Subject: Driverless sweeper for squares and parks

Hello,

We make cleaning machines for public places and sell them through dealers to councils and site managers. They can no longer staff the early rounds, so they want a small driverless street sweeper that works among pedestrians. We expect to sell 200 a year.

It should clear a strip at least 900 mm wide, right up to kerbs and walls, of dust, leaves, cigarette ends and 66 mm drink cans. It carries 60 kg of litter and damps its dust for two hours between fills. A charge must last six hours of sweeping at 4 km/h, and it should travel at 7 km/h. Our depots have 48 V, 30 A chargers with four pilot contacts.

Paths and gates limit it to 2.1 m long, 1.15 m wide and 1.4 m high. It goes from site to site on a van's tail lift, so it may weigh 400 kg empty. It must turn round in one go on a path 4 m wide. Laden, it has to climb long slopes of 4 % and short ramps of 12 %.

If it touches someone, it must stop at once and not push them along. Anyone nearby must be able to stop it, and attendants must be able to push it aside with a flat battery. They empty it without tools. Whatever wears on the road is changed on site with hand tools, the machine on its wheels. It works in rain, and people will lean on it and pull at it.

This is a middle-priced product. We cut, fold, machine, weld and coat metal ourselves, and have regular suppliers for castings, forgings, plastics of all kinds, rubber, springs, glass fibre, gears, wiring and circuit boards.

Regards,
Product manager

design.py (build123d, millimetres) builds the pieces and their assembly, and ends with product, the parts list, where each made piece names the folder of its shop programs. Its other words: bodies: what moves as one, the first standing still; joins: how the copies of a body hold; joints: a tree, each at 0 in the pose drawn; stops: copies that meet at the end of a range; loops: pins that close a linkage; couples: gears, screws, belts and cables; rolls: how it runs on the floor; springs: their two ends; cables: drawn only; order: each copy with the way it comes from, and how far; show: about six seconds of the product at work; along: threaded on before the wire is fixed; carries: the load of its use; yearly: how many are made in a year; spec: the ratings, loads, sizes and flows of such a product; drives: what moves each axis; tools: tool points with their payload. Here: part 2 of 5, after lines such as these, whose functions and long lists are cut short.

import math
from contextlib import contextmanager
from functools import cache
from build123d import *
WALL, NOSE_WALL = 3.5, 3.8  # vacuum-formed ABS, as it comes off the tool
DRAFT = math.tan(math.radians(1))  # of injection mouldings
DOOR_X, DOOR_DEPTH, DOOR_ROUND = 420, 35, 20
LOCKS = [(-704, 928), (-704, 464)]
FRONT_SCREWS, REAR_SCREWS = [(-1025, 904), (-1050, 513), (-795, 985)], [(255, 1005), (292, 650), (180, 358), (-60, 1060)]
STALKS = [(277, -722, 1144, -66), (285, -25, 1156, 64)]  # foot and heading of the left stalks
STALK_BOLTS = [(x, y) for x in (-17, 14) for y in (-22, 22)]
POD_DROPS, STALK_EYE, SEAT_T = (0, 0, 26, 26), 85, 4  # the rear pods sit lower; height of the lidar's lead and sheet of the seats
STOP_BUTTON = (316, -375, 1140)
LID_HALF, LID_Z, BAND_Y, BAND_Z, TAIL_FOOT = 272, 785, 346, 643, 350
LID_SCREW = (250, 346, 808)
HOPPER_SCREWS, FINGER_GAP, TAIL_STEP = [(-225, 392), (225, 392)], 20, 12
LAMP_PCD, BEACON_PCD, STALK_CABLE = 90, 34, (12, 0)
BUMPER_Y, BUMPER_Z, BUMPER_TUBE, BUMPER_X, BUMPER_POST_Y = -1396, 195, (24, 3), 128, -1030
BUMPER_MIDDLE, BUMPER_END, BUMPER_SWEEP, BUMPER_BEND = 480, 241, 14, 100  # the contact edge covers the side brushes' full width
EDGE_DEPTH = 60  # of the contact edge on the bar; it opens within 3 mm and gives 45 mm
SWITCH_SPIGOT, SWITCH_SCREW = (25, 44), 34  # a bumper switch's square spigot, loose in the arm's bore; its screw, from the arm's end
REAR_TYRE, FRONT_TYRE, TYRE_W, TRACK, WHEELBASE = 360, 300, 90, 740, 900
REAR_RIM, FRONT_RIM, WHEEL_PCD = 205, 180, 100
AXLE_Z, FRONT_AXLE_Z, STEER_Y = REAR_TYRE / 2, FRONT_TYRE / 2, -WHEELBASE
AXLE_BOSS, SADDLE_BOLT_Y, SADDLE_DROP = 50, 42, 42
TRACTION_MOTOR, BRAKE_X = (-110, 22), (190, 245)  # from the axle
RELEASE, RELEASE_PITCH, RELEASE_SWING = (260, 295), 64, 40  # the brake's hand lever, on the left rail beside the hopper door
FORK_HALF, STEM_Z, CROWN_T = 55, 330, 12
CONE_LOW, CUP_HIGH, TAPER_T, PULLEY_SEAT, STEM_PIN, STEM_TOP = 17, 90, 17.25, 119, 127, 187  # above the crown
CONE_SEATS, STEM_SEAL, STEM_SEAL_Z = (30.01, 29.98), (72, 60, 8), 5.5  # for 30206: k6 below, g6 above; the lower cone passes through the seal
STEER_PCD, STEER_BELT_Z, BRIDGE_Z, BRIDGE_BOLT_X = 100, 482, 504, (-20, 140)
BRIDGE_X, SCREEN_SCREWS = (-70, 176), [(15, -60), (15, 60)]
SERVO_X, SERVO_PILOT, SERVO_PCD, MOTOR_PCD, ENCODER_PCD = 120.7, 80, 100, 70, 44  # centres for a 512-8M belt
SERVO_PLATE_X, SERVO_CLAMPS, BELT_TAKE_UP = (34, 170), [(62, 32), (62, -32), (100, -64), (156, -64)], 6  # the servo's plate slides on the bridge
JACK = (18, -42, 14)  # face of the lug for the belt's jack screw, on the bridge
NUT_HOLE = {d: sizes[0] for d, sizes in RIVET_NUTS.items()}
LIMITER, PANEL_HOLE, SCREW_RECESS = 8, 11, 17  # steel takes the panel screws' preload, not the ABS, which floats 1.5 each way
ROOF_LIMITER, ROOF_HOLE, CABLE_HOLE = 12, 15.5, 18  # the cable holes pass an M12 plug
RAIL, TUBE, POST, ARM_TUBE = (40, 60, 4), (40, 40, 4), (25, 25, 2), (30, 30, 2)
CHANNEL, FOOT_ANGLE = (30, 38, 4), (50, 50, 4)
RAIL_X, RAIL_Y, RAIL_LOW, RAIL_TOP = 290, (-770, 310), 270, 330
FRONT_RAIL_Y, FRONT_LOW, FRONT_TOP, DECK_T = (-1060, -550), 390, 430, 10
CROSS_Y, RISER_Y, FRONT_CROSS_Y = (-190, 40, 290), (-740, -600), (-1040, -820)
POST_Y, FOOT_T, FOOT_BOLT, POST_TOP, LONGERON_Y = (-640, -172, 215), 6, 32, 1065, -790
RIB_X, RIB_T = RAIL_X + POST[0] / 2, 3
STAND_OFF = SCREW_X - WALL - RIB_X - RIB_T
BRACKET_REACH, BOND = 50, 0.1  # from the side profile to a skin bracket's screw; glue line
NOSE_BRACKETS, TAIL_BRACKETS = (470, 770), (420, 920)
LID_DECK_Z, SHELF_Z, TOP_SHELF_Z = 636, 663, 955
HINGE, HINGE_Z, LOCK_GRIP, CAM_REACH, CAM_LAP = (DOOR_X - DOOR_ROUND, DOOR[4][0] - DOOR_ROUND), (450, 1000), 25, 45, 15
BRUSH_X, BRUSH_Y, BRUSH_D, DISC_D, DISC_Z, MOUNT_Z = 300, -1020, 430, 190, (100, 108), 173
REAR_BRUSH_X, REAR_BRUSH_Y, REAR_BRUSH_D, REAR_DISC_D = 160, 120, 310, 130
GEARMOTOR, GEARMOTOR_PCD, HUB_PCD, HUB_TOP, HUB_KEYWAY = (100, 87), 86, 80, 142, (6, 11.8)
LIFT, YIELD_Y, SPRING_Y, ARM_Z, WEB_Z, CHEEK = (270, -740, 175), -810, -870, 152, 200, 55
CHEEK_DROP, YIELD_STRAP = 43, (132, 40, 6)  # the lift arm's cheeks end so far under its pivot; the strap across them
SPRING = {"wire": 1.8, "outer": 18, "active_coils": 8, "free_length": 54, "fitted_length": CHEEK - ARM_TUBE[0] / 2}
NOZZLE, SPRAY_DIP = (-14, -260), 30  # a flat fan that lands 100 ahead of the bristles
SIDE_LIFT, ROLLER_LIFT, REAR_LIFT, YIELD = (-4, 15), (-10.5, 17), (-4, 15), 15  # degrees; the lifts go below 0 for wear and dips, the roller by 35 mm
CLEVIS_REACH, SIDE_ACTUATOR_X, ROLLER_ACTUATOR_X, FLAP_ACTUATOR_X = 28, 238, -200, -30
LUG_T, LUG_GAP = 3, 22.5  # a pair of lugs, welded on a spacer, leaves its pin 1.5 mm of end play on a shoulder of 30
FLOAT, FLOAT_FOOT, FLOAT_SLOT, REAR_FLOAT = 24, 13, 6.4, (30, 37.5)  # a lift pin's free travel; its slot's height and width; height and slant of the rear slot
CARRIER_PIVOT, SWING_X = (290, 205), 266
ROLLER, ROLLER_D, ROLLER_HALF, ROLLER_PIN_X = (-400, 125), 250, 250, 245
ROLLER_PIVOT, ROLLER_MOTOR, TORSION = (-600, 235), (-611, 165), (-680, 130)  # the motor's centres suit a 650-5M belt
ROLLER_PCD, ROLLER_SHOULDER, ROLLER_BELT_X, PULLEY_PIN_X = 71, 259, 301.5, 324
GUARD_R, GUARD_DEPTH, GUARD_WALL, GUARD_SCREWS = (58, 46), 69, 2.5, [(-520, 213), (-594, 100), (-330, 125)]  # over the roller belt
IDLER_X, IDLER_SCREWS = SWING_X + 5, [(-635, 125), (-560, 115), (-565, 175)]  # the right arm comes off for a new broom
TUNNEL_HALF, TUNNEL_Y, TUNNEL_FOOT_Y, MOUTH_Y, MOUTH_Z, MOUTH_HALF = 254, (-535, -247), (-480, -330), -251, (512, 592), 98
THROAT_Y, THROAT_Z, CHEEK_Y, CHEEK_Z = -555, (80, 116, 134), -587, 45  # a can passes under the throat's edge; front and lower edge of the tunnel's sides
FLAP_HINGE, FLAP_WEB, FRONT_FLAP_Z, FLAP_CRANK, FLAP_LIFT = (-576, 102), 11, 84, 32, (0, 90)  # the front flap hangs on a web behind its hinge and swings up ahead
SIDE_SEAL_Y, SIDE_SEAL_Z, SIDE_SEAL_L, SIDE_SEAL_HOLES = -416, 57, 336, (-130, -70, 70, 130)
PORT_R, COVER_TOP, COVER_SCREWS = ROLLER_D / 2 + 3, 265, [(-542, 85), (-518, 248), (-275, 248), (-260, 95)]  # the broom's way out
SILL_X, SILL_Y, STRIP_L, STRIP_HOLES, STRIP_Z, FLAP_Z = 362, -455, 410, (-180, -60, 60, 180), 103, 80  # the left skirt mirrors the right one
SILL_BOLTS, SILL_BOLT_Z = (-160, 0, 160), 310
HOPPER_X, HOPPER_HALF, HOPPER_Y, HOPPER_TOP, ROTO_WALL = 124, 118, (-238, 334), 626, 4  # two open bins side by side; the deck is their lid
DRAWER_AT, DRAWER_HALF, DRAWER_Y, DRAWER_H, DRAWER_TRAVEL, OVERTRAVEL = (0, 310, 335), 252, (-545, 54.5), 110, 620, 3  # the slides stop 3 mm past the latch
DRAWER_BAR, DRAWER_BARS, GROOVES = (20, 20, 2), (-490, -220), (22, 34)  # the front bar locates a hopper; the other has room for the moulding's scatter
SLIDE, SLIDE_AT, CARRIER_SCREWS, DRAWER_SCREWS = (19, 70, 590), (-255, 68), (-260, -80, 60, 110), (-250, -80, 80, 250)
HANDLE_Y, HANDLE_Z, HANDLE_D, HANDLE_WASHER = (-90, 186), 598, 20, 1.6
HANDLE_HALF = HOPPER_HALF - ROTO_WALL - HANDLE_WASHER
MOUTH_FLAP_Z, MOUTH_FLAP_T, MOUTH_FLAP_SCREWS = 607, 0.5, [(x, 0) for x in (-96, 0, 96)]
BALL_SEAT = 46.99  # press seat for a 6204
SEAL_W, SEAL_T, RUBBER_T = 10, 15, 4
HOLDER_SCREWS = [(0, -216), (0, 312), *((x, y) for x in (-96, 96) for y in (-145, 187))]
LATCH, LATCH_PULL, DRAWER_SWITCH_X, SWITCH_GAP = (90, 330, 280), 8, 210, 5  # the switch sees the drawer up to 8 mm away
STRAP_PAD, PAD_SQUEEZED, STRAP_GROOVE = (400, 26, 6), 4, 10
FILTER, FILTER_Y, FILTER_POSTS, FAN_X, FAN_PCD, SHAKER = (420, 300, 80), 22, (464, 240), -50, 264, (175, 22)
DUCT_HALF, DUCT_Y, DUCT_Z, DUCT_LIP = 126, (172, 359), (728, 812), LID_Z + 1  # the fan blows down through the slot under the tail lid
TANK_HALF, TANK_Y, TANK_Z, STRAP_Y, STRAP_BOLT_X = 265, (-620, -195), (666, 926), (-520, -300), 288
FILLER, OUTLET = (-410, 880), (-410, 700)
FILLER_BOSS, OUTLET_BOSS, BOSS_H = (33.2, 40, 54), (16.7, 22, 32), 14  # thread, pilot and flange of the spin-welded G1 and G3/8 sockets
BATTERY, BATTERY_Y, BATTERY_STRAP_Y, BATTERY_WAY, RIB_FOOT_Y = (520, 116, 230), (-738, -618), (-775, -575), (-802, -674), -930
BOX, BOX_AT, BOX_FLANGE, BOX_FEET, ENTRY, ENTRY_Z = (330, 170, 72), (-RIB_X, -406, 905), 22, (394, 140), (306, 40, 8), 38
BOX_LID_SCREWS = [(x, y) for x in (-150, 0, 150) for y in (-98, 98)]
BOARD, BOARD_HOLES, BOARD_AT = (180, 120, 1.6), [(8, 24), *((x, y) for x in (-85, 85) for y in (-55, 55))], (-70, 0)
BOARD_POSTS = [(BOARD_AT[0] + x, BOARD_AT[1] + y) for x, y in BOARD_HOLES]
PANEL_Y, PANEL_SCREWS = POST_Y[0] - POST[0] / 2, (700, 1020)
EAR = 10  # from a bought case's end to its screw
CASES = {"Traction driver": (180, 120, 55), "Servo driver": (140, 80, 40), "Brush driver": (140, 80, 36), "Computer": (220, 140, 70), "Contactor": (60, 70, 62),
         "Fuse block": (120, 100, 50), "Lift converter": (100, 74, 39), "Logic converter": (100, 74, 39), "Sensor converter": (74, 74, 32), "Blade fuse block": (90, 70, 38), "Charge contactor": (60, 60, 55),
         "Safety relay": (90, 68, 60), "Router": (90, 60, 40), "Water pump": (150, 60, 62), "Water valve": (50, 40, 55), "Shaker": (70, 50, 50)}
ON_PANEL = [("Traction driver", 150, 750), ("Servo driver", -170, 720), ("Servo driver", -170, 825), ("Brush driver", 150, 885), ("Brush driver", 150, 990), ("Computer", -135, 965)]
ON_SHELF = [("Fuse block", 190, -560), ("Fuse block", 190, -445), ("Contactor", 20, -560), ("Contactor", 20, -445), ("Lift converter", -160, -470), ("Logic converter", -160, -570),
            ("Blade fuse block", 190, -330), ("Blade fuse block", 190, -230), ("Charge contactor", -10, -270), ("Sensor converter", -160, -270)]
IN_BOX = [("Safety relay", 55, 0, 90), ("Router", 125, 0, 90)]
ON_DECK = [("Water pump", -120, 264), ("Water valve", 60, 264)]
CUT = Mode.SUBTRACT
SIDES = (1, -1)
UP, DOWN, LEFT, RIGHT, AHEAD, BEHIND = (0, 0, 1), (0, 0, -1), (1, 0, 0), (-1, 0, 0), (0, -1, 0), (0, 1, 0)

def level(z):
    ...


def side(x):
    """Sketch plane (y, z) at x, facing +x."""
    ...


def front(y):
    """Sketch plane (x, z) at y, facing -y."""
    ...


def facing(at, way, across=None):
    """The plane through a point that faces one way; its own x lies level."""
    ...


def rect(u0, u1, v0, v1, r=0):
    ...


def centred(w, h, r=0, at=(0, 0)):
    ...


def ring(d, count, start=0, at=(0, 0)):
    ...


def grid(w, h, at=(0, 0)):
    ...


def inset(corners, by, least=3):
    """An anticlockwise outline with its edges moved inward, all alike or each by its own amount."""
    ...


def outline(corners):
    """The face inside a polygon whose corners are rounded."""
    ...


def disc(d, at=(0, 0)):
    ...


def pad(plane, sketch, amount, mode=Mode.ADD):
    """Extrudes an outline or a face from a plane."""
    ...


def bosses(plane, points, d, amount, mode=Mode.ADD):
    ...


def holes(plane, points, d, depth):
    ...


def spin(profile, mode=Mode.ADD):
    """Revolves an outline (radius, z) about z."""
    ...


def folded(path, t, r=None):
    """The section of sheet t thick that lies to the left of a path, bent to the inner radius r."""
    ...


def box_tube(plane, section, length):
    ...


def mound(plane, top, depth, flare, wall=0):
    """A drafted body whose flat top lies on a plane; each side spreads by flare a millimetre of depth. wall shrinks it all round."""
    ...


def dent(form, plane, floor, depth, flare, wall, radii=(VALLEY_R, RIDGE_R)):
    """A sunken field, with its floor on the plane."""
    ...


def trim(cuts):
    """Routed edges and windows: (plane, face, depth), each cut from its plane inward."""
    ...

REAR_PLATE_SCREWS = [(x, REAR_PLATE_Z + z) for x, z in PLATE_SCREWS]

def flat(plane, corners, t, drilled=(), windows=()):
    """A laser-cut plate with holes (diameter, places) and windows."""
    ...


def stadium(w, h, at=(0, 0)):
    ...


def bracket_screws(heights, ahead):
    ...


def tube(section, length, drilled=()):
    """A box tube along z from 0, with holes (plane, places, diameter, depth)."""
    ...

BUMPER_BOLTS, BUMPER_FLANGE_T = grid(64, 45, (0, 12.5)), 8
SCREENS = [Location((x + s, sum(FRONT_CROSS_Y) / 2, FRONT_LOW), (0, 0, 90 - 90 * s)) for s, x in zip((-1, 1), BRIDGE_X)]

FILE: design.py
def make_steering_deck():
    bolts = ring(STEER_PCD, 4, 45) + [(s * BUMPER_X + x, BUMPER_POST_Y - STEER_Y + y) for s in SIDES for x, y in BUMPER_BOLTS]
    screws = [tuple((place * Pos(*p)).position - (0, STEER_Y))[:2] for place in SCREENS for p in SCREEN_SCREWS]
    return flat(Plane.XY, rect(-300, 300, -155, 95, 8), DECK_T, [(80.3, [(0, 0)]), (8, bolts), (6, screws)], [centred(54, 112, 6, (s * SIDE_ACTUATOR_X, 6)) for s in SIDES])


def make_axle_seat():
    with BuildPart() as seat:
        pad(side(-10), rect(-58, 58, AXLE_BOSS / 2, RAIL_LOW - AXLE_Z, 2), 20)
        holes(level(AXLE_BOSS / 2), [(0, s * SADDLE_BOLT_Y) for s in SIDES], 10, 20)
    return seat.part


def make_axle_saddle():
    half, top = AXLE_BOSS / 2 + 0.3, AXLE_BOSS / 2 - 1
    with BuildPart() as saddle:
        pad(side(-10), [(-58, -SADDLE_DROP, 4), (58, -SADDLE_DROP, 4), (58, top), (half, top), (half, -AXLE_BOSS / 2), (-half, -AXLE_BOSS / 2), (-half, top), (-58, top)], 20)
        holes(level(top), [(0, s * SADDLE_BOLT_Y) for s in SIDES], 11, -80)
    return saddle.part


def hanger(pivot_z, half, d):
    """A lug under the main rail, about its pivot."""
    return flat(side(-5), [(-half, -half, half), (half, -half, half), (half, RAIL_LOW - pivot_z), (-half, RAIL_LOW - pivot_z)], 10, [(d, [(0, 0)])])


def make_brush_hanger():
    return hanger(LIFT[2], 24, 24.3)


def make_roller_lug():
    return hanger(ROLLER_PIVOT[1], 18, 8)


def make_carrier_lug():
    return hanger(CARRIER_PIVOT[1], 18, 8)


BAR_HALF = CHEEK - 1.3  # a bush flange and 0.3 of play each side


def make_pivot_bar():
    with BuildPart() as bar:
        Cylinder(12, 2 * BAR_HALF)
        chamfer(bar.edges().filter_by(GeomType.CIRCLE), 0.8)
        for s in SIDES:
            holes(level(s * BAR_HALF), [(0, 0)], 8, -s * 17)
    return bar.part


def make_clevis():
    """A slice of channel; its pin lies along y through the origin, its back at -z."""
    w, h, t = CHANNEL
    with BuildPart() as clevis:
        pad(side(-9), rect(-w / 2, w / 2, -CLEVIS_REACH, h - CLEVIS_REACH), 18)
        pad(side(-9), rect(t - w / 2, w / 2 - t, t - CLEVIS_REACH, h), 18, CUT)
        holes(front(w / 2), [(0, 0)], 6.1, w)
    return clevis.part


def make_float_lug():
    """A broom hangs on its actuator's pin at one end of this slot, and rides up along it."""
    top = FLOAT_FOOT + FLOAT + 8
    return flat(side(-LUG_T / 2), [(-14, 0), (14, 0), (9, top, 8), (-9, top, 8)], LUG_T, windows=[stadium(FLOAT_SLOT, FLOAT + 6.2, (0, FLOAT_FOOT + FLOAT / 2))])


def make_rear_float_lug():
    """Its slot lies along the slanting actuator; the pin is at the origin."""
    height, slant = REAR_FLOAT
    slot = Rot(0, 0, slant) * outline(stadium(FLOAT + 6.2, FLOAT_SLOT, (-FLOAT / 2, 0)))
    return flat(side(-LUG_T / 2), [(-26, -height), (18, -height), (8, 16, 8), (-27, -11, 7)], LUG_T, windows=[slot])


def angle_iron(w, h, t, length):
    pad(Plane.XY, [(0, 0), (w, 0), (w, t), (t, t), (t, h), (0, h)], length)


DRAWER = Pos(*DRAWER_AT)


def make_hopper_runner():
    """Carries a slide; its slots set how deep the hoppers' edges stand in the brush seals."""
    return flat(side(-2), centred(SLIDE[2] - 30, SLIDE[1], 4), 4, windows=[stadium(6.6, 11, (y, 0)) for y in CARRIER_SCREWS])


def make_drawer():
    a, b = DRAWER_Y
    with BuildPart() as drawer:
        pad(front(b), folded([(-DRAWER_HALF, DRAWER_H), (-DRAWER_HALF, 0), (DRAWER_HALF, 0), (DRAWER_HALF, DRAWER_H)], 2), b - a)
        holes(side(-DRAWER_HALF), [(SLIDE_AT[0] + y, SLIDE_AT[1]) for y in DRAWER_SCREWS], 6.6, 2 * DRAWER_HALF)
        for p in grid(2 * HOPPER_X, 270, (0, DRAWER_BARS[1])):  # spilt grit falls through
            pad(Plane.XY, centred(130, 170, 20, p), 2, CUT)
    return drawer.part


def make_drawer_bar():
    return tube(DRAWER_BAR, 2 * DRAWER_HALF - 10)


def make_drawer_back():
    drilled = [(6.6, HOPPER_SCREWS), (4.5, REAR_PLATE_SCREWS)]
    edge = [(-DRAWER_HALF, 296, 5), (DRAWER_HALF, 296, 5), (DRAWER_HALF, 460, 20), (150, 600, 20), (-150, 600, 20), (-DRAWER_HALF, 460, 20)]
    return flat(front(0), edge, 2, drilled, [centred(300, 130, 20, (0, 440))])


def make_latch_lug():
    return flat(Plane.XY, rect(-16, 16, -48, 15, 4), RAIL_TOP - TUBE[1] - LATCH[2], [(12, [(0, 0)])])


def make_battery_tray():
    half = BATTERY[1] + PAD_SQUEEZED / 2 + 2
    with BuildPart() as tray:
        pad(side(-BATTERY[0] / 2), folded([(-half, 35), (-half, 0), (half, 0), (half, 35)], 2), BATTERY[0])
    return tray.part


def strap(half, height, bolt_x, d, t, width):
    with BuildPart() as piece:
        foot = bolt_x + 1.6 * d
        pad(front(width / 2), folded([(-foot, 0), (-half, 0), (-half, height), (half, height), (half, 0), (foot, 0)], t), width)
        holes(Plane.XY, [(s * bolt_x, 0) for s in SIDES], d, t)
    return piece.part


def make_strap_pad():
    return flat(Plane.XY, centred(*STRAP_PAD[:2], 4), STRAP_PAD[2])


BATTERY_TOP = FRONT_LOW + 2 + BATTERY[2]


def make_battery_strap():
    return strap(BATTERY[0] / 2 + 0.5, BATTERY_TOP + PAD_SQUEEZED - FRONT_TOP, RAIL_X, 9, 3, 36)


# ---- Bumper
BUMPER_ARM_Z = BUMPER_Z + BUMPER_TUBE[0] / 2 + ARM_TUBE[1] / 2
BUMPER_TOP = FRONT_LOW - DECK_T - BUMPER_FLANGE_T


def along_bumper(section):
    """Sweeps a section (y, z) from the middle to both swept-back ends."""
    with BuildPart() as bar:
        with BuildLine() as path:
            middle = Line((0, 0), (BUMPER_MIDDLE / 2, 0))
            bend = JernArc(middle @ 1, middle % 1, BUMPER_BEND, BUMPER_SWEEP)
            Line(bend @ 1, bend @ 1 + (bend % 1) * BUMPER_END)
        sweep(Plane.YZ * section, path=path.wire())
        mirror(about=Plane.YZ)
    return bar.part


def make_bumper_bar():
    d, wall = BUMPER_TUBE
    return along_bumper(disc(d) - disc(d - 2 * wall))


def make_contact_edge():
    r = BUMPER_TUBE[0] / 2
    return along_bumper(outline([(-r - EDGE_DEPTH, -r, 8), (-5, -r), (-5, r), (-r - EDGE_DEPTH, r, 8)]) - disc(2 * (r + BOND)))


def make_bumper_arm():
    length = BUMPER_POST_Y - BUMPER_Y - 5
    return tube(ARM_TUBE, length, [(front(15), [(0, 30)], 12, 2), (front(-15), [(0, length - SWITCH_SCREW)], 6.6, -2)])  # cable above, screw below


def make_bumper_post():
    return tube(ARM_TUBE, BUMPER_TOP - BUMPER_ARM_Z + ARM_TUBE[1] / 2)


def make_bumper_beam():
    return tube(ARM_TUBE, 2 * BUMPER_X - ARM_TUBE[0], [(front(-15), [(0, 30)], 5, -2)])  # vent


def make_bumper_flange():
    return flat(Plane.XY, rect(-46, 46, -24, 49, 6), BUMPER_FLANGE_T, [(9, BUMPER_BOLTS)])


# ---- Steering
def make_fork_crown():
    return flat(Plane.XY, centred(2 * FORK_HALF + 28, 80, 6), CROWN_T, [(30.3, [(0, 0)])])


def make_fork_leg():
    top = STEM_Z - CROWN_T - FRONT_AXLE_Z
    return flat(side(-4), [(-22, -22, 20), (22, -22, 20), (36, top), (-36, top)], 8, [(10.5, [(0, 0)])])


def make_stem():
    tight, sliding, land = (d / 2 for d in (*CONE_SEATS, STEM_SEAL[1]))
    with BuildPart() as stem:
        spin([(0, 2 - CROWN_T), (14, 2 - CROWN_T), (15, 3 - CROWN_T), (15, 0), (land, 0), (land, CONE_LOW - 3), (land - 1, CONE_LOW - 2), (19, CONE_LOW - 2), (19, CONE_LOW), (tight, CONE_LOW),
              (tight, CONE_LOW + TAPER_T), (sliding, CONE_LOW + TAPER_T + 2), (sliding, PULLEY_SEAT - 1), (14, PULLEY_SEAT), (12.49, PULLEY_SEAT), (12.49, 169), (11.5, 170), (6, 170), (6, STEM_TOP - 0.5), (5.5, STEM_TOP), (0, STEM_TOP)])
        holes(side(-15), [(0, STEM_PIN)], 8, 30)
        holes(level(STEM_TOP), [(0, 0)], 6, -11)  # for the encoder's magnet
    return stem.part


def make_steering_housing():
    seat, cup, bore = FRONT_LOW - DECK_T - STEM_Z, CONE_LOW + TAPER_T, 61.95 / 2
    gland, lip = STEM_SEAL[0] / 2 - 0.02, STEM_SEAL_Z + STEM_SEAL[2]
    with BuildPart() as housing:
        spin([(gland + 0.5, 5), (41, 5), (42, 6), (42, seat - 12), (60, seat - 12), (60, seat), (40, seat), (40, CUP_HIGH + 15), (39, CUP_HIGH + 16), (32, CUP_HIGH + 16),
              (bore, CUP_HIGH + 15), (bore, CUP_HIGH), (27.5, CUP_HIGH), (27.5, cup), (bore, cup), (bore, lip + 1), (32, lip), (gland, lip), (gland, STEM_SEAL_Z)])  # seats for 30206 and a 60 x 72 seal
        holes(level(seat), ring(STEER_PCD, 4, 45), 9, -12)
    return housing.part


def make_steering_bridge():
    (a, b), top = (y - STEER_Y for y in FRONT_CROSS_Y), BRIDGE_Z - FRONT_TOP
    with BuildPart() as bridge:
        pad(side(BRIDGE_X[0]), folded([(a - 16, 0), (a + 19, 0), (a + 19, top), (b - 19, top), (b - 19, 0), (b + 16, 0)], 4), BRIDGE_X[1] - BRIDGE_X[0])
        holes(Plane.XY, [(x, y) for x in BRIDGE_BOLT_X for y in (a, b)], 9, 4)
        holes(level(top), [(0, 0)], 16, 4)
        holes(level(top), ring(ENCODER_PCD, 2, 90), 4.5, 4)
        holes(level(top), SERVO_CLAMPS, 8.7, 4)
        for slot in [stadium(62 + BELT_TAKE_UP, 62, (SERVO_X, 0)), *(stadium(11.5 + BELT_TAKE_UP, 11.5, p) for p in ring(SERVO_PCD, 4, 45, (SERVO_X, 0)))]:  # room for pulley and screw heads
            pad(level(top), slot, 4, CUT)
    return bridge.part


def make_servo_plate():
    """The jack screw bears on its flange; four screws in slots lock it from above."""
    a, b = SERVO_PLATE_X
    with BuildPart() as plate:
        pad(front(48), folded([(a, 24), (a, 0), (b, 0)], 4), 126)
        holes(Plane.XY, [(SERVO_X, 0)], SERVO_PILOT + 0.3, 4)
        holes(Plane.XY, ring(SERVO_PCD, 4, 45, (SERVO_X, 0)), 6.6, 4)
        for p in SERVO_CLAMPS:
            pad(Plane.XY, stadium(6.6 + BELT_TAKE_UP, 6.6, p), 4, CUT)
    return plate.part


def make_jack_lug():
    return flat(side(0), [(-10, -JACK[2]), (10, -JACK[2]), (10, 10, 4), (-10, 10, 4)], 8, [(6, [(0, 0)])])


def make_belt_screen():
    """Closes an end of the steering bridge."""
    with BuildPart() as screen:
        pad(front(87), folded([(0, BRIDGE_Z + 4 - FRONT_LOW), (0, 0), (25, 0)], 2), 174)
        holes(Plane.XY, SCREEN_SCREWS, 6.6, 2)
    return screen.part


HUB_HALF, BALL_W = 40, 14  # front hub; width of a 6204


def make_front_axle():
    end, shoulder = FORK_HALF - 0.2, HUB_HALF - BALL_W
    half = [(12.5, shoulder), (9.995, shoulder), (9.995, end - 0.8), (9.2, end), (0, end)]  # sliding seats for 6204; the spacers clamp the rings
    with BuildPart() as axle:
        spin(half + [(r, -z) for r, z in half[::-1]])
        for s in SIDES:
            holes(level(s * end), [(0, 0)], 10, -s * 21)
    return axle.part


def sleeve(outer, bore, length):
    with BuildPart() as piece:
        spin(rect(bore / 2, outer / 2, 0, length))
    return piece.part


def make_wheel_spacer():
    return sleeve(26, 20.2, FORK_HALF - HUB_HALF)


# ---- Brush gear
def make_lift_arm():
    top, outer = WEB_Z - LIFT[2], CHEEK + 5
    with BuildPart() as arm:
        pad(front(20), folded([(outer, -CHEEK_DROP), (outer, top), (-outer, top), (-outer, -CHEEK_DROP)], 5), 175)
        pad(side(-outer), rect(-42, 40, top - 13, top + 20, 1.5), 2 * outer, CUT)  # the hanger and its bar pass here
        pad(side(-outer), [(-6, -CHEEK_DROP), (20, -CHEEK_DROP), (20, -6)], 2 * outer, CUT)  # clears the lowered roller frame
        holes(side(-outer), [(0, 0)], 12, 2 * outer)
        holes(side(-outer), [(SPRING_Y - LIFT[1], ARM_Z - LIFT[2])], 10, 2 * outer)
        holes(level(top), [(0, YIELD_Y - LIFT[1])], 10.2, -5)
    return arm.part


def make_yield_strap():
    """Closes the lift arm below, so that the yield screw is carried at both ends."""
    return flat(Plane.XY, centred(*YIELD_STRAP[:2], 4), -YIELD_STRAP[2], [(12.2, [(0, 0)])])


YIELD_BOSS = 60  # two bush flanges and 1 mm of play between web and strap


def make_yield_boss():
    with BuildPart() as boss:
        spin(rect(7, 11, 0, YIELD_BOSS))
        chamfer(boss.edges().filter_by(GeomType.CIRCLE), 0.5)
    return boss.part


def make_brush_arm():
    with BuildPart() as arm:
        box_tube(front(20), ARM_TUBE, 175)
        holes(level(-15), [(0, 0)], 22.25, 30)
        holes(side(-15), [(SPRING_Y - YIELD_Y, 0)], 10, 30)
    return arm.part


def make_motor_plate():
    x, y = BRUSH_X - LIFT[0], BRUSH_Y - YIELD_Y
    edge = [(-31, -65, 3), (-31, y - 68, 14), (x + 110, y - 68, 56), (x + 110, y + 62, 56), (31, y + 62, 12), (31, -65, 3)]  # its tail meets the lift arm's cheeks
    guard = [(x + 56, y - 56, 4), (x + 100, y - 50, 42), (x + 100, y + 44, 42), (x + 56, y + 50, 4)]
    return flat(level(-3), edge, 6, [(70.5, [(x, y)]), (6.6, ring(GEARMOTOR_PCD, 4, 45, (x, y))), (10.5, [NOZZLE])], [guard])


def make_yield_spring():
    return sleeve(SPRING["outer"], SPRING["outer"] - 2 * SPRING["wire"], SPRING["fitted_length"])


def make_brush_hub():
    low = DISC_Z[1] - HUB_TOP
    with BuildPart() as hub:
        spin([(9, low - 3), (19.4, low - 3), (19.9, low - 2.5), (19.9, low), (49, low), (49, low + 7), (24, low + 7), (16, low + 15), (16, -0.5), (15.5, 0), (9.5, 0), (9, -0.5)])
        pad(Plane.XY, rect(0, HUB_KEYWAY[1], -HUB_KEYWAY[0] / 2, HUB_KEYWAY[0] / 2), low - 3, CUT)  # keyway, DIN 6885
        holes(level(low), ring(HUB_PCD, 3), 6, 7)
    return hub.part


def make_rear_carrier():
    outer, low, (y, z) = SWING_X + 5, MOUNT_Z - 5, CARRIER_PIVOT
    with BuildPart() as carrier:
        pad(front(y + 20), folded([(-outer, z + 21), (-outer, low), (outer, low), (outer, z + 21)], 5), y + 20 - 68)
        pad(side(-outer), [(68, low), (180, low), (180, z - 19, 5), (y + 20, z - 19, 18), (y + 20, z + 21, 18), (140, z + 21, 20), (68, z - 2)], 2 * outer, Mode.INTERSECT)
        holes(side(-outer), [CARRIER_PIVOT], 12, 2 * outer)
        for s in SIDES:
            holes(level(low), [(s * REAR_BRUSH_X, REAR_BRUSH_Y)], 70.5, 5)
            holes(level(low), ring(GEARMOTOR_PCD, 4, 45, (s * REAR_BRUSH_X, REAR_BRUSH_Y)), 6.6, 5)
    return carrier.part


BEARING_DRILLING = [(58, [ROLLER]), (6, ring(ROLLER_PCD, 3, 90, ROLLER))]


def make_swing_arm():
    y, z = ROLLER
    edge = [(-706, 104, 8), (y + 28, z - 62, 58), (y + 90, z, 14), (y + 28, z + 56, 58), (-490, 198, 20), (-508, 228, 10), (-578, 256, 15), (-622, 256, 15), (-706, 160, 10)]
    drilled = [*BEARING_DRILLING, (12, [ROLLER_PIVOT]), (5, GUARD_SCREWS)]
    slots = [stadium(56.4, 50.4, ROLLER_MOTOR), *(stadium(11.5, 5.5, p) for p in ring(MOTOR_PCD, 4, 45, ROLLER_MOTOR))]  # belt tension
    return flat(side(-2.5), edge, 5, drilled, slots)


def make_stub_arm():
    edge = [(-706, 104, 8), (-545, 100, 10), (-545, 190, 20), (-578, 256, 15), (-622, 256, 15), (-706, 160, 10)]
    return flat(side(-2.5), edge, 5, [(12, [ROLLER_PIVOT]), (6, IDLER_SCREWS)])


def make_idler_arm():
    y, z = ROLLER
    edge = [(-650, 108, 10), (y + 48, z - 54, 46), (y + 48, z + 44, 46), (-580, 192, 12), (-650, 138, 10)]
    return flat(side(-2.5), edge, 5, [*BEARING_DRILLING, (6.4, IDLER_SCREWS)])


def guard_form(wall):
    """A drafted cover round both pulleys; it stands on the swing arm, with x and y along the machine's y and z."""
    (large, small), (a, b) = (r - wall for r in GUARD_R), (Vector(ROLLER), Vector(ROLLER_MOTOR))
    turn = math.degrees(math.acos((large - small) / (b - a).length))
    m, n = ((b - a).normalized().rotate(Axis.Z, s * turn) for s in SIDES)
    with BuildPart() as form:
        with BuildSketch():
            with BuildLine():
                ThreePointArc(a + m * large, a + (a - b).normalized() * large, a + n * large)
                ThreePointArc(b + m * small, b + (b - a).normalized() * small, b + n * small)
                for way in (m, n):
                    Line(a + way * large, b + way * small)
            make_face()
        extrude(amount=GUARD_DEPTH - wall, taper=1)
        fillet(form.edges().group_by(Axis.Z)[-1], 8 - wall)
    return form.part


def make_belt_guard():
    with BuildPart() as guard:
        add(guard_form(0))
        for p, inward in zip(GUARD_SCREWS, (-92, 71, 180)):  # ears
            add(mound(Plane(Location((*p, 4), (0, 0, inward))), rect(-11, 34, -12, 12, 10), 4, DRAFT))
        add(guard_form(GUARD_WALL), mode=CUT)
        holes(Plane.XY, GUARD_SCREWS, 5.8, 4)
    return guard.part


def make_torsion_tube():
    return tube(TUBE, 2 * SWING_X, [(front(-20), [(0, 60)], 5, -4)])  # vent


IDLER_SHOULDER = ROLLER_SHOULDER + IDLER_X - SWING_X


def make_roller_shaft():
    a, b, c, end = ROLLER_SHOULDER, ROLLER_SHOULDER + BALL_W + 2, PULLEY_PIN_X + 10, 0.5 - IDLER_SHOULDER - BALL_W
    seat, slip = 20.01 / 2, 19.98 / 2  # for 6204: k5 at the driven end, a sliding fit at the idler
    with BuildPart() as shaft:
        spin([(0, end), (9, end), (slip, end + 1), (slip, -IDLER_SHOULDER), (11.7, -IDLER_SHOULDER), (12.5, 0.8 - IDLER_SHOULDER), (12.5, a), (seat, a), (seat, b), (slip, b + 1), (slip, c - 1), (9, c), (0, c)])
        holes(side(-15), [(0, ROLLER_PIN_X)], 8, 30)
        holes(side(-15), [(0, PULLEY_PIN_X)], 6, 30)
        holes(level(end), [(0, 0)], 8, 19)
    return shaft.part


def make_broom_collar():
    return sleeve(28, 25.3, IDLER_SHOULDER - ROLLER_HALF - 0.5)


def make_bearing_housing():
    with BuildPart() as housing:
        spin([(24, -12), (28, -12), (28.85, -11), (28.85, 0), (43, 0), (43, 7), (20, 7), (20, 2), (BALL_SEAT / 2, 2), (BALL_SEAT / 2, -11.5)])  # seat for 6204
        holes(Plane.XY, ring(ROLLER_PCD, 3, 90), 6.6, 7)
    return housing.part


def shaft_slot():
    """The arc along which the roller's shaft rises and falls."""
    arm = Vector(ROLLER) - Vector(ROLLER_PIVOT)
    path = Edge.make_three_point_arc(*(Vector(ROLLER_PIVOT) + arm.rotate(Axis.Z, a) for a in (ROLLER_LIFT[0] - 1, 0, ROLLER_LIFT[1] + 1)))
    return Face(Wire([path]).offset_2d(17.5))


def tunnel_side(low, windows=()):
    a, b = TUNNEL_Y[0] - 2, TUNNEL_Y[1] + 2
    edge = [*low, (b, 290), (MOUTH_Y, 300), (MOUTH_Y, MOUTH_Z[1] + 4), (-403, MOUTH_Z[1] + 4), (a, 404), (a, THROAT_Z[2] + 2), (THROAT_Y - 4, THROAT_Z[1]), (CHEEK_Y, FLAP_HINGE[1] + 11, 5)]
    return flat(side(-1), edge, 2, [(5.2, [FLAP_HINGE])], windows)


CHEEK_FOOT = [(CHEEK_Y, CHEEK_Z, 5), (TUNNEL_Y[1] + 2, CHEEK_Z, 5)]
SIDE_SEAL_NUTS = [(SIDE_SEAL_Y + y, SIDE_SEAL_Z) for y in SIDE_SEAL_HOLES]


def make_tunnel_side():
    with BuildPart() as cheek:
        add(tunnel_side(CHEEK_FOOT, [shaft_slot()]))
        holes(side(-1), SIDE_SEAL_NUTS, NUT_HOLE[5], 2)
    return cheek.part


def make_port_side():
    (y, z), low = ROLLER, 72
    port = [(y - PORT_R, low, 3), (y - PORT_R, z + PORT_R, PORT_R - 1), (y + PORT_R, z + PORT_R, PORT_R - 1), (y + PORT_R, low, 3)]
    with BuildPart() as cheek:
        add(tunnel_side([(CHEEK_FOOT[0][0], low, 3), *port, (CHEEK_FOOT[1][0], low, 3)]))
        holes(side(-1), COVER_SCREWS, NUT_HOLE[5], 2)
    return cheek.part


def make_port_cover():
    a, b = TUNNEL_Y[0] - 2, TUNNEL_Y[1] + 2
    edge = [*CHEEK_FOOT, (b, COVER_TOP, 5), (a, COVER_TOP, 5), (a, 110, 3), (a - 20, 94, 3), (CHEEK_Y, 94, 5)]  # its nose passes under the stub arm
    return flat(side(-1), edge, 2, [(5.5, COVER_SCREWS), (NUT_HOLE[5], SIDE_SEAL_NUTS)], [shaft_slot()])


def tunnel_wall(path, flap_y=None):
    with BuildPart() as wall:
        pad(side(-TUNNEL_HALF), folded(path, 2), 2 * TUNNEL_HALF)
        if flap_y:
            holes(front(flap_y + 3), [(x, FLAP_Z) for x in STRIP_HOLES], NUT_HOLE[5], 6)
    return wall.part


def make_tunnel_front():
    throat = zip((THROAT_Y, THROAT_Y, TUNNEL_Y[0]), THROAT_Z)
    return tunnel_wall([*throat, (TUNNEL_Y[0], 400), (-400, MOUTH_Z[1]), (MOUTH_Y, MOUTH_Z[1])])


def make_tunnel_hood():
    return tunnel_wall([(-414, 325), (-310, 325), (TUNNEL_Y[1], 262), (TUNNEL_Y[1], 60)], TUNNEL_Y[1])


def make_chute_floor():
    return tunnel_wall([(MOUTH_Y, MOUTH_Z[0]), (-300, MOUTH_Z[0]), (-406, 328)])


MOUTH, HOPPER_PLAN = rect(-MOUTH_HALF, MOUTH_HALF, *MOUTH_Z, 10), rect(-HOPPER_HALF, HOPPER_HALF, *HOPPER_Y, 10)
MOUTH_FLAP = rect(-MOUTH_HALF - 8, MOUTH_HALF + 8, MOUTH_Z[0] - 10 - MOUTH_FLAP_Z, 8, 4)
MOUTH_FLAP_DRILLING = [(4.5, MOUTH_FLAP_SCREWS)]


def make_mouth_plate():
    edge = rect(-TUNNEL_HALF - 5, TUNNEL_HALF + 5, MOUTH_Z[0] - 18, MOUTH_Z[1] + 20, 20)
    return flat(front(0), edge, -2, windows=[[(s * HOPPER_X + x, z, r) for x, z, r in MOUTH] for s in SIDES])


def make_chute_splitter():
    """Parts the stream between the two hoppers."""
    half = HOPPER_X - MOUTH_HALF
    with BuildPart() as splitter:
        pad(Plane.XY, folded([(-half, -1.5), (0, -1.5 - half), (half, -1.5)], 2), MOUTH_Z[1] - MOUTH_Z[0])
    return splitter.part

def make_mouth_seal():
    """Soft open-cell foam of 5 kPa, squeezed to 11 mm: the pair pushes on the drawer with 60 N."""
    return flat(Plane.XY, inset(MOUTH, -SEAL_W), SEAL_T, windows=[MOUTH])


def make_mouth_flap():
    """Hangs inside a hopper's mouth, so light that the fan's draught lifts it for a can to pass; it falls shut when the fan stops."""
    return flat(Plane.XY, MOUTH_FLAP, MOUTH_FLAP_T, MOUTH_FLAP_DRILLING)


def make_mouth_strip():
    return flat(Plane.XY, centred(2 * MOUTH_HALF + 16, 16, 3), 2, MOUTH_FLAP_DRILLING)


def make_tunnel_foot():
    with BuildPart() as foot:
        angle_iron(*FOOT_ANGLE, 50)
        holes(front(0), [(RAIL_X - TUNNEL_HALF - 2, 25)], 9, -4)
    return foot.part


def flap_edge(z, head, reach, slits=()):
    """A flap that hangs from screws at this height; head and reach are its half widths there and at the road."""
    low, wing = 4 - z, 60 - z
    half = [corner for x in slits for corner in ((x - 2, low, 0), (x - 2, -22, 1.5), (x + 2, -22, 1.5), (x + 2, low, 0))]
    half += [(reach, low, 3), (reach, wing, 3), (head, wing, 5), (head, 14, 3)]
    return half + [(-x, v, r) for x, v, r in half[::-1]]


STRIP_DRILLING, SIDE_SEAL_DRILLING = ([(5.5, [(x, 0) for x in row])] for row in (STRIP_HOLES, SIDE_SEAL_HOLES))
FLAP, FRONT_FLAP = flap_edge(FLAP_Z, TUNNEL_HALF - 4, SILL_X - 4), flap_edge(FRONT_FLAP_Z, TUNNEL_HALF - 12, TUNNEL_HALF - 2, range(35, 200, 70))
SIDE_SKIRT = rect(-STRIP_L / 2, STRIP_L / 2, 4 - STRIP_Z, 15, 5)
BEARING_NOTCH = [(40, 10, 3), (22, 0, 10), (-22, 0, 10), (-40, 10, 3)]  # the lowered roller's bearing housing dips in here
SIDE_SEAL, SEAL_STRIP = ([*edge[:3], *BEARING_NOTCH, edge[3]] for edge in (rect(-SIDE_SEAL_L / 2, SIDE_SEAL_L / 2, low, 10, 4) for low in (4 - SIDE_SEAL_Z, -10)))
FLAP_PIN = ring(2 * FLAP_CRANK, 1, 180 + FLAP_LIFT[1] / 2)[0]


def make_flap_carrier():
    half, back = TUNNEL_HALF - 2, FLAP_WEB + 3
    with BuildPart() as carrier:
        pad(level(-32), folded([(half, -10), (half, back), (-half, back), (-half, -10)], 3), 41)
        holes(side(-half), [(0, 0)], 8, 2 * half)
        holes(front(back), [(x, FRONT_FLAP_Z - FLAP_HINGE[1]) for x in STRIP_HOLES], 5, 3)
    return carrier.part


def make_flap_crank():
    y, z = FLAP_PIN
    edge = [(FLAP_WEB, -3), (FLAP_WEB, 9), (-7, 9, 8), (y - 13, z, 8), (y, z - 13, 8), (3, -3, 3)]
    return flat(side(-LUG_T / 2), edge, LUG_T, [(6.2, [FLAP_PIN])])


def make_flap():
    return flat(Plane.XY, FLAP, RUBBER_T, STRIP_DRILLING)


def make_front_flap():
    return flat(Plane.XY, FRONT_FLAP, RUBBER_T, STRIP_DRILLING)


def make_side_seal():
    return flat(Plane.XY, SIDE_SEAL, RUBBER_T, SIDE_SEAL_DRILLING)


def make_seal_strip():
    return flat(Plane.XY, SEAL_STRIP, 2, SIDE_SEAL_DRILLING)


def make_side_skirt():
    return flat(Plane.XY, SIDE_SKIRT, RUBBER_T, STRIP_DRILLING)


def make_clamp_strip():
    return flat(Plane.XY, centred(STRIP_L, 26, 3), 2, STRIP_DRILLING)


def make_sill():
    x = RAIL_X + RAIL[0] / 2
    with BuildPart() as sill:
        pad(front(STRIP_L / 2), folded([(x, SILL_BOLT_Z + 13), (x, 284), (SILL_X, 284), (SILL_X, STRIP_Z - 18)], 2), STRIP_L)
        holes(side(x), [(y, SILL_BOLT_Z) for y in SILL_BOLTS], 7, 2)
        holes(side(SILL_X), [(y, STRIP_Z) for y in STRIP_HOLES], NUT_HOLE[5], 2)
    return sill.part


# ---- Upper frame
def ears(name, x, y, turn=0):
    """Where a bought case's two screws lie."""
    return ring(CASES[name][0] + 2 * EAR, 2, turn, (x, y))


FAN_PLATE_NUTS = ring(FAN_PCD, 4, 45, (FAN_X, FILTER_Y)) + ring(CASES["Shaker"][0] + 2 * EAR, 2, 90, SHAKER)
PANEL_NUTS, DECK_STUDS, TOP_SHELF_NUTS, BOX_STUDS = ([p for case in cases for p in ears(*case)] for cases in (ON_PANEL, ON_DECK, ON_SHELF, IN_BOX))
STRAP_NUTS = [(s * STRAP_BOLT_X, y) for s in SIDES for y in STRAP_Y]
DECK_NUTS = [(s * HOPPER_X + x, y) for s in SIDES for x, y in HOLDER_SCREWS]


def make_post_foot():
    return flat(Plane.XY, centred(36, 92, 4), FOOT_T, [(9, [(0, s * FOOT_BOLT) for s in SIDES]), (10, [(0, 0)])])


def make_front_post():
    foot = FRONT_TOP + FOOT_T
    return tube(POST, POST_TOP - foot, [(front(-POST[1] / 2), [(0, z - foot) for z in PANEL_SCREWS], NUT_HOLE[5], -2)])


def make_post():
    return tube(POST, POST_TOP - RAIL_TOP - FOOT_T)


def make_longeron():
    return tube(POST, POST_Y[2] + POST[0] / 2 - LONGERON_Y)


def make_rung():
    return tube(POST, 2 * RAIL_X - POST[0], [(side(POST[0] / 2), [(0, 40)], 4, -2)])  # vent


def make_front_rib():
    """An arch over the battery's way out."""
    back, foot, (a, b) = POST_Y[0] + 6, FRONT_TOP + FOOT_T, BATTERY_WAY
    arch = [(a, 450, 5), (a, 495, 10), (-1030, 495, 20), (-1030, 800, 60), (-1005, 880, 60), (-940, 962, 60), (b, 962, 20), (b, 450, 5)]
    heel = [(RIB_FOOT_Y - 54, 450), (RIB_FOOT_Y - 40, foot), (RIB_FOOT_Y + 40, foot), (RIB_FOOT_Y + 54, 450)]
    edge = [(-1075, 450, 10), *heel, *arch, (back, 450, 5), (back, 1085, 5), (-830, 1085, 60), (-960, 1040, 100), (-1050, 930, 100), (-1075, 830, 100)]
    return flat(side(-RIB_T / 2), edge, RIB_T, [(8.2, FRONT_SCREWS), (NUT_HOLE[6], bracket_screws(NOSE_BRACKETS, True))], [stadium(190, 40, (-785, 1028))])


def make_rear_rib():
    edge = [(162, 342, 5), (310, 342, 5), (310, 700), (290, 950), (270, 1020, 30), (212, 1085, 30), (-80, 1085, 5), (-80, 1042, 10), (130, 1042, 30), (208, 965, 30), (208, 410, 20), (162, 375, 5)]
    return flat(side(-RIB_T / 2), edge, RIB_T, [(8.2, REAR_SCREWS), (NUT_HOLE[6], bracket_screws(TAIL_BRACKETS, False))])


def make_stand_off():
    with BuildPart() as post:
        spin([(0, -2), (3.5, -2), (4, -1.5), (4, 0), (8, 0), (8, STAND_OFF - 0.5), (7.5, STAND_OFF), (LIMITER / 2, STAND_OFF), (LIMITER / 2, STAND_OFF + WALL), (0, STAND_OFF + WALL)])
        holes(level(STAND_OFF + WALL), [(0, 0)], 6, -16)
    return post.part


def stalk_seat(pad_z):
    drop = POST_TOP + POST[1] - pad_z
    with BuildPart() as seat:
        pad(front(32), folded([(33, drop), (33, -WALL), (-33, -WALL), (-33, drop)], SEAT_T), 64)
        holes(level(-WALL), STALK_BOLTS, NUT_HOLE[6], -SEAT_T)
        holes(level(-WALL), [STALK_CABLE], CABLE_HOLE, -SEAT_T)
    return seat.part


def make_front_stalk_seat():
    return stalk_seat(STALKS[0][2])


def make_rear_stalk_seat():
    return stalk_seat(STALKS[1][2])


def make_button_bracket():
    root = RAIL_X - 2 - STOP_BUTTON[0]
    with BuildPart() as bracket:
        pad(front(24), folded([(19, -WALL), (root, -WALL), (root, POST_TOP + POST[1] - STOP_BUTTON[2])], 3), 48)
        holes(level(-WALL), [(0, 0)], 22.3, -3)  # IEC 60947-5-1 panel hole
    return bracket.part


def make_hinge_lug():
    root = RIB_X - HINGE[0]
    return flat(level(-4), [(root, -52), (8, -52, 10), (8, 8, 7.5), (-8, 8, 7.5), (-8, -29, 4), (root, -29)], 8, [(5, [(0, 0)])])


def make_lock_keeper():
    y, x = POST_Y[0] + POST[0] / 2, DOOR_X - LOCK_GRIP
    with BuildPart() as keeper:
        pad(level(-15), folded([(RAIL_X - 9, y), (x, y), (x, LOCKS[0][0] + CAM_REACH - CAM_LAP)], 3), 30)
    return keeper.part


def make_lid_tab():
    x, y = RAIL_X - POST[0] / 2, LID_SCREW[1] - WALL
    with BuildPart() as tab:
        pad(level(-11), folded([(x, POST_Y[2] - 9), (x, y), (LID_SCREW[0] - 12, y)], 3), 22)
        holes(front(y), [(LID_SCREW[0], 0)], NUT_HOLE[6], 3)
    return tab.part


def make_hopper_deck():
    drilled = [(8.2, grid(*FILTER_POSTS, (0, FILTER_Y))), (5, DECK_STUDS), (NUT_HOLE[5], DECK_NUTS)]
    return flat(Plane.XY, rect(-275, 275, *HOPPER_Y, 5), 2, drilled, [centred(145, 225, 25, (s * 113, FILTER_Y)) for s in SIDES])


def make_fan_plate():
    drilled = [(LIMITER + 0.8, grid(*FILTER_POSTS, (0, FILTER_Y))), (120, [(FAN_X, FILTER_Y)]), (NUT_HOLE[5], FAN_PLATE_NUTS)]
    return flat(Plane.XY, centred(FILTER_POSTS[0] + 30, FILTER[1] + 6, 8, (0, FILTER_Y)), 3, drilled)


FAN_Z = LID_DECK_Z + 2 + FILTER[2] + 3


def make_duct_side():
    (a, b), (low, top) = DUCT_Y, DUCT_Z
    return flat(side(-1), [(a - 26, FAN_Z), (a + 3, FAN_Z), (BAND_Y - 6, DUCT_LIP - 5), (BAND_Y - 6, DUCT_LIP), (b, DUCT_LIP), (b, top, 4), (a, top, 4)], 2)


def make_duct_hood():
    (a, b), (low, top) = DUCT_Y, DUCT_Z
    with BuildPart() as hood:
        pad(side(-DUCT_HALF), folded([(b, DUCT_LIP), (b, top), (a, top), (a, low)], 2), 2 * DUCT_HALF)
        pad(front(a), rect(FAN_X - 10.3, FAN_X + 60.3, FAN_Z + 13.7, FAN_Z + 84.3), -2, CUT)  # the fan's outlet
    return hood.part


def make_duct_floor():
    with BuildPart() as floor:
        pad(side(-DUCT_HALF), folded([(DUCT_Y[0] + 2, DUCT_Z[0]), (DUCT_Y[0] + 60, DUCT_Z[0]), (BAND_Y - 2, DUCT_LIP - 2)], 2), 2 * DUCT_HALF)
    return floor.part


def make_tank_shelf():
    a, b = POST_Y[0], POST_Y[1]
    half = [(275, a - 8), (275, a + 25), (305, a + 25), (305, b - 25), (275, b - 25), (275, b + 8)]
    windows = [centred(110, 330, 30, (x, (a + b) / 2)) for x in (-165, 0, 165)]
    return flat(Plane.XY, half + [(-x, y) for x, y in half[::-1]], 3, [(NUT_HOLE[6], STRAP_NUTS)], windows)


def make_tank_strap():
    return strap(TANK_HALF + 0.3, TANK_Z[1] - TANK_Z[0] - STRAP_GROOVE + PAD_SQUEEZED, STRAP_BOLT_X, 6.6, 2, 30)


def make_top_shelf():
    return flat(Plane.XY, rect(-275, 275, POST_Y[0] - 8, POST_Y[1] + 8, 5), 2, [(NUT_HOLE[5], TOP_SHELF_NUTS)])


def make_drive_panel():
    drilled = [(5.5, [(s * RAIL_X, z) for s in SIDES for z in PANEL_SCREWS]), (NUT_HOLE[5], PANEL_NUTS)]
    return flat(front(0), rect(-300, 300, 672, 1050, 5), 4, drilled, [stadium(44, 100, (25, 985))])


BOX_PLANE, BOX_RIM = facing(BOX_AT, RIGHT), centred(BOX[0] + 2 * BOX_FLANGE, BOX[1] + 2 * BOX_FLANGE, 4)
BOX_OPENING, BOX_DRILLING = centred(*BOX[:2], 4), [(5.5, BOX_LID_SCREWS)]


def make_box_rail():
    return flat(Plane.XY, centred(POST_Y[1] - POST_Y[0] - POST[0], 24), -4, [(NUT_HOLE[5], ring(BOX_FEET[0], 2))])


def make_box():
    x, y, z = BOX[0] / 2, BOX[1] / 2, BOX[2]
    with BuildPart() as base:
        pad(side(-x), folded([(-y - BOX_FLANGE, z - 2), (-y, z - 2), (-y, 0), (y, 0), (y, z - 2), (y + BOX_FLANGE, z - 2)], 2), 2 * x)
        pad(front(-y), centred(*ENTRY, (0, ENTRY_Z)), -2, CUT)
        holes(level(z), BOX_LID_SCREWS, 6.4, -2)
        holes(Plane.XY, BOX_STUDS, 5, 2)
        holes(Plane.XY, BOARD_POSTS, 4.2, 2)
    return base.part


def make_box_end():
    x, y = BOX[0] / 2, BOX[1] / 2 + BOX_FLANGE
    with BuildPart() as end:
        pad(front(y), folded([(x + BOX_FLANGE, BOX[2]), (x, BOX[2]), (x, 0), (BOX_FEET[0] / 2 + 8, 0)], 2), 2 * y)
        holes(Plane.XY, grid(*BOX_FEET)[1:3], 5.5, 2)
    return end.part


def make_box_gasket():
    return flat(Plane.XY, BOX_RIM, 2, BOX_DRILLING, [BOX_OPENING])


def make_box_lid():
    return flat(Plane.XY, BOX_RIM, 3, BOX_DRILLING)


def make_body_controller():
    return flat(Plane.XY, centred(*BOARD[:2]), BOARD[2], [(3.2, BOARD_HOLES)])


# ---- Rotational mouldings
def hopper_form(wall):
    (a, b), floor = HOPPER_Y, DRAWER_AT[2] + 2
    bars, ridge = [DRAWER_AT[1] + y for y in DRAWER_BARS], floor + DRAWER_BAR[1] + 1
    grooves = [corner for y, w in zip(bars, GROOVES) for corner in ((y - w / 2 - 4, floor, 12), (y - w / 2, ridge, 3), (y + w / 2, ridge, 3), (y + w / 2 + 4, floor, 12))]
    with BuildPart() as form:
        pad(side(wall - HOPPER_HALF), inset([(a, floor, 12), *grooves, (b, floor, 12), (b, HOPPER_TOP, 12), (a, HOPPER_TOP, 12)], wall), 2 * (HOPPER_HALF - wall))
        fillet(form.faces().filter_by(Axis.X).edges(), 10 - wall)
    return form.part


def hopper_cuts():
    """The whole top is routed out, so that the bin tips clean."""
    bolts = [(facing((s * (HOPPER_HALF + 5), 0, 0), (s, 0, 0)), disc(7, (s * y, HANDLE_Z)), 15) for s in SIDES for y in HANDLE_Y]
    bolts += [(front(HOPPER_Y[0] - 5), disc(4.5, (x, MOUTH_FLAP_Z)), 15) for x, _ in MOUTH_FLAP_SCREWS]
    return [*bolts, (front(HOPPER_Y[0] - 5), outline(MOUTH), 15), (level(HOPPER_TOP + 1), outline(inset(HOPPER_PLAN, ROTO_WALL + 1.2, 8)), 14)]


def make_handle():
    """A grab bar across the bin, which also ties its long walls."""
    with BuildPart() as bar:
        Cylinder(HANDLE_D / 2, 2 * HANDLE_HALF)
        chamfer(bar.edges().filter_by(GeomType.CIRCLE), 0.8)
        for s in SIDES:
            holes(level(s * HANDLE_HALF), [(0, 0)], 6, -s * 16)
    return bar.part


def tank_form(wall):
    with BuildPart() as form:
        pad(level(TANK_Z[0] + wall), inset(rect(-TANK_HALF, TANK_HALF, *TANK_Y), wall), TANK_Z[1] - TANK_Z[0] - 2 * wall)
        fillet(form.edges(), 18 - wall)
        for y in STRAP_Y:  # grooves for the straps
            dent(form, facing((0, y, TANK_Z[1] - STRAP_GROOVE), UP), centred(600, STRAP_PAD[1] + 1), 16, 0.5, wall, (0, 0))
    return form.part


def tank_cuts():
    return [(side(TANK_HALF + 5), disc(FILLER_BOSS[1] + 0.4, FILLER), 15), (facing((-TANK_HALF - 5, 0, 0), RIGHT), disc(OUTLET_BOSS[1] + 0.4, (-OUTLET[0], OUTLET[1])), 15)]


def hollow(form, cuts):
    with BuildPart() as moulding:
        add(form(0))
        add(form(ROTO_WALL), mode=CUT)
        trim(cuts)
    return moulding.part


def make_hopper():
    return hollow(hopper_form, hopper_cuts())


def make_water_tank():
    return hollow(tank_form, tank_cuts())


# ---- Bought units
def stepped(*steps, bore=0):
    """A round piece from (diameter, z from, z to) steps."""
    with BuildPart() as piece:
        for d, z0, z1 in steps:
            bosses(level(z0), [(0, 0)], d, z1 - z0)
        if bore:
            Cylinder(bore / 2, 2000, mode=CUT)
    return piece.part


def hexagon(flats):
    return ring(flats / math.cos(math.pi / 6), 6)


CAP_HEADS = {3: (5.5, 2.5), 4: (7, 3), 5: (8.5, 4), 6: (10, 5), 8: (13, 6), 10: (16, 8)}  # ISO 4762: head, key
NUTS = {4: (7, 3.2, 5), 5: (8, 4.7, 6.3), 6: (10, 5.2, 7), 10: (16, 8.4, 11.4)}  # ISO 10511: flats, hexagon, height


def make_screw(d, length):
    head, key = CAP_HEADS[d]
    with BuildPart() as screw:
        spin([(0, -length), (d / 2 - 0.4, -length), (d / 2, 0.4 - length), (d / 2, 0), (head / 2, 0), (head / 2, 0.9 * d), (head / 2 - 0.1 * d, d), (0, d)])
        pad(level(d), hexagon(key), -0.55 * d, CUT)
    return screw.part


def make_button_screw(d, length):
    head, height, key = {4: (7.6, 2.2, 2.5), 5: (9.5, 2.75, 3), 6: (10.5, 3.3, 4)}[d]
    with BuildPart() as screw:
        spin([(0, -length), (d / 2 - 0.5, -length), (d / 2, 0.5 - length), (d / 2, 0), (head / 2, 0), (head / 2, 0.5), (head / 2 - 1, 0.6 * height), (0.45 * d, height), (0, height)])
        pad(level(height), hexagon(key), -0.6 * height, CUT)
    return screw.part


def make_flange_screw(length):
    with BuildPart() as screw:
        add(make_button_screw(6, length))
        spin([(3, 0), (6.8, 0), (6.8, 0.8), (6, 1.2), (3, 1.2)])
    return screw.part


def make_tapping_screw(d, length):
    head, height = {4.2: (8, 3.5), 4.8: (9.1, 4)}[d]
    with BuildPart() as screw:
        spin([(0, -length), (0.4, -length), (d / 2, 0.8 * d - length), (d / 2, 0), (head / 2, 0), (head / 2, 2), (head / 3, height), (0, height)])
        for size in ((4, 1), (1, 4)):
            pad(level(height), centred(*size), -1.9, CUT)
    return screw.part


def make_nut(d):
    flats, hexagon_h, height = NUTS[d]
    with BuildPart() as nut:
        pad(Plane.XY, hexagon(flats), hexagon_h)
        bosses(Plane.XY, [(0, 0)], 0.92 * flats, height)
        holes(Plane.XY, [(0, 0)], d, height)
    return nut.part


SHOULDERS = {6: (5, 9.5, 10, 4.5, 3), 10: (8, 13, 16, 7, 5), 12: (10, 16, 18, 8, 6)}  # ISO 7379: thread, its length, head, its height, key


def make_shoulder_screw(d, length):
    thread, reach, head, height, key = SHOULDERS[d]
    with BuildPart() as screw:
        add(stepped((thread, -reach, 0), (d - 0.04, 0, length), (head, length, length + height)))
        pad(level(length + height), hexagon(key), -0.6 * height, CUT)
    return screw.part


def make_bush(bore, length):
    return stepped((bore + 8, 0, 1), (bore + 2, 1 - length, 0), bore=bore + 0.04)


def make_taper_cup():
    with BuildPart() as cup:
        spin([(24.8, 0), (30, 0), (31, 1), (31, 14), (28.2, 14)])
    return cup.part


def make_taper_cone():
    with BuildPart() as cone:
        spin([(15, 1.25), (25.05, 1.25), (28.15, 14), (22, 15), (22, TAPER_T), (16, TAPER_T), (15, TAPER_T - 1)])  # with its rollers
    return cone.part


def make_stem_nut():
    with BuildPart() as nut:
        spin(rect(15, 22.5, 0, 7))
        for p in ring(46, 4):
            pad(Plane.XY, centred(5, 5, at=p), 7, CUT)
    return nut.part


def tyre(d, rim, grooves):
    r, w = d / 2, TYRE_W / 2
    with BuildPart() as piece:
        spin([(rim / 2, 8 - w), (rim / 2 + 16, -w, 20), (r, -w, 20), (r, w, 20), (rim / 2 + 16, w, 20), (rim / 2, w - 8)])
        for z in grooves:
            spin(rect(r - 4, r + 1, z - 2, z + 2), CUT)
    return piece.part


def make_rear_tyre():
    return tyre(REAR_TYRE, REAR_RIM, (-18, 0, 18))


def make_front_tyre():
    return tyre(FRONT_TYRE, FRONT_RIM, (-12, 12))


def make_rear_rim():
    r = REAR_RIM / 2
    with BuildPart() as rim:
        spin([(30.1, 0), (r - 3, 0), (r - 3, -41), (r + 4, -41), (r + 4, -39), (r, -37), (r, 37), (r + 4, 39), (r + 4, 41), (r - 4, 41), (r - 20, 6), (30.1, 6)])
        spin([(r - 15, 0), (r - 3, 0), (r - 3, 30)], CUT)
        holes(Plane.XY, ring(WHEEL_PCD, 4, 45), 10.5, 6)
        holes(Plane.XY, ring(142, 8, 22.5), 16, 6)
    return rim.part


def make_front_rim():
    r, seat = FRONT_RIM / 2, HUB_HALF - BALL_W
    half = [(20, seat), (BALL_SEAT / 2, seat), (BALL_SEAT / 2, HUB_HALF), (29, HUB_HALF), (29, 2), (r - 3, 2), (r - 3, 38), (r, 38)]
    with BuildPart() as rim:
        spin(half + [(u, -v) for u, v in half[::-1]])
    return rim.part


def make_transaxle():
    (y, z), (brake, end) = TRACTION_MOTOR, BRAKE_X
    with BuildPart() as case:
        bosses(side(-345), [(0, 0)], 48, 690)
        bosses(side(-70), [(0, 0)], 120, 140)  # differential
        pad(side(-70), [(-170, -40, 55), (55, -55, 50), (55, 55, 50), (-170, 85, 55)], 60)  # two spur stages
        bosses(side(-10), [TRACTION_MOTOR], 110, brake + 10)
        pad(side(130), centred(56, 40, 4, (y, z + 66)), 50)  # terminal box
        bosses(side(brake), [TRACTION_MOTOR], 96, end - brake)  # brake and encoder
        pad(side(end - 25), rect(y + 20, y + 60, z + 14, z + 42, 4), 20)  # housing of the release arm
        for s in SIDES:
            pad(side(s * (RAIL_X - 20)), centred(AXLE_BOSS, AXLE_BOSS, 3), s * 40)
            holes(side(s * 345), [(0, 0)], 25.1, -s * 270)
            holes(side(s * 335.1), [(0, 0)], 36.2, -s * 15.2)
    return case.part


def make_release_base():
    with BuildPart() as base:
        pad(Plane.XY, centred(RELEASE_PITCH + 20, 34, 4), 4)
        pad(Plane.XY, rect(-22, 18, -17, 17, 4), 14)  # holds the cable drum, the detent and the switch
        pad(Plane.XY, rect(-40, -20, -62, -12, 3), 14)  # takes the cable's sheath and the switch's lead
        add(stepped((10, 14, 20.4), (18, 20.4, 23)))
        holes(Plane.XY, ring(RELEASE_PITCH, 2), 6.6, 4)
    return base.part


def make_release_lever():
    return flat(level(14.2), [(-9, -110, 8), (9, -110, 8), (13, 13, 11), (-13, 13, 11)], 6, [(10.1, [(0, 0)])])


def make_half_shaft():
    with BuildPart() as shaft:
        add(stepped((25, -290, -12), (36, -50, -35), (124, -12, 0), (60, 0, 16)))  # with its bearing
        bosses(Plane.XY, ring(WHEEL_PCD, 4, 45), 10, 20)
    return shaft.part


def motor_face(pcd, tap, shaft, nose):
    """Tapped holes in the face at z = 0, and room for the shaft and its bearing behind a nose of that length."""
    holes(Plane.XY, ring(pcd, 4, 45), tap, 14)
    holes(level(-nose), [(0, 0)], shaft + 0.1, 30)
    holes(level(7.9 - nose), [(0, 0)], shaft + 10.2, 12.2)
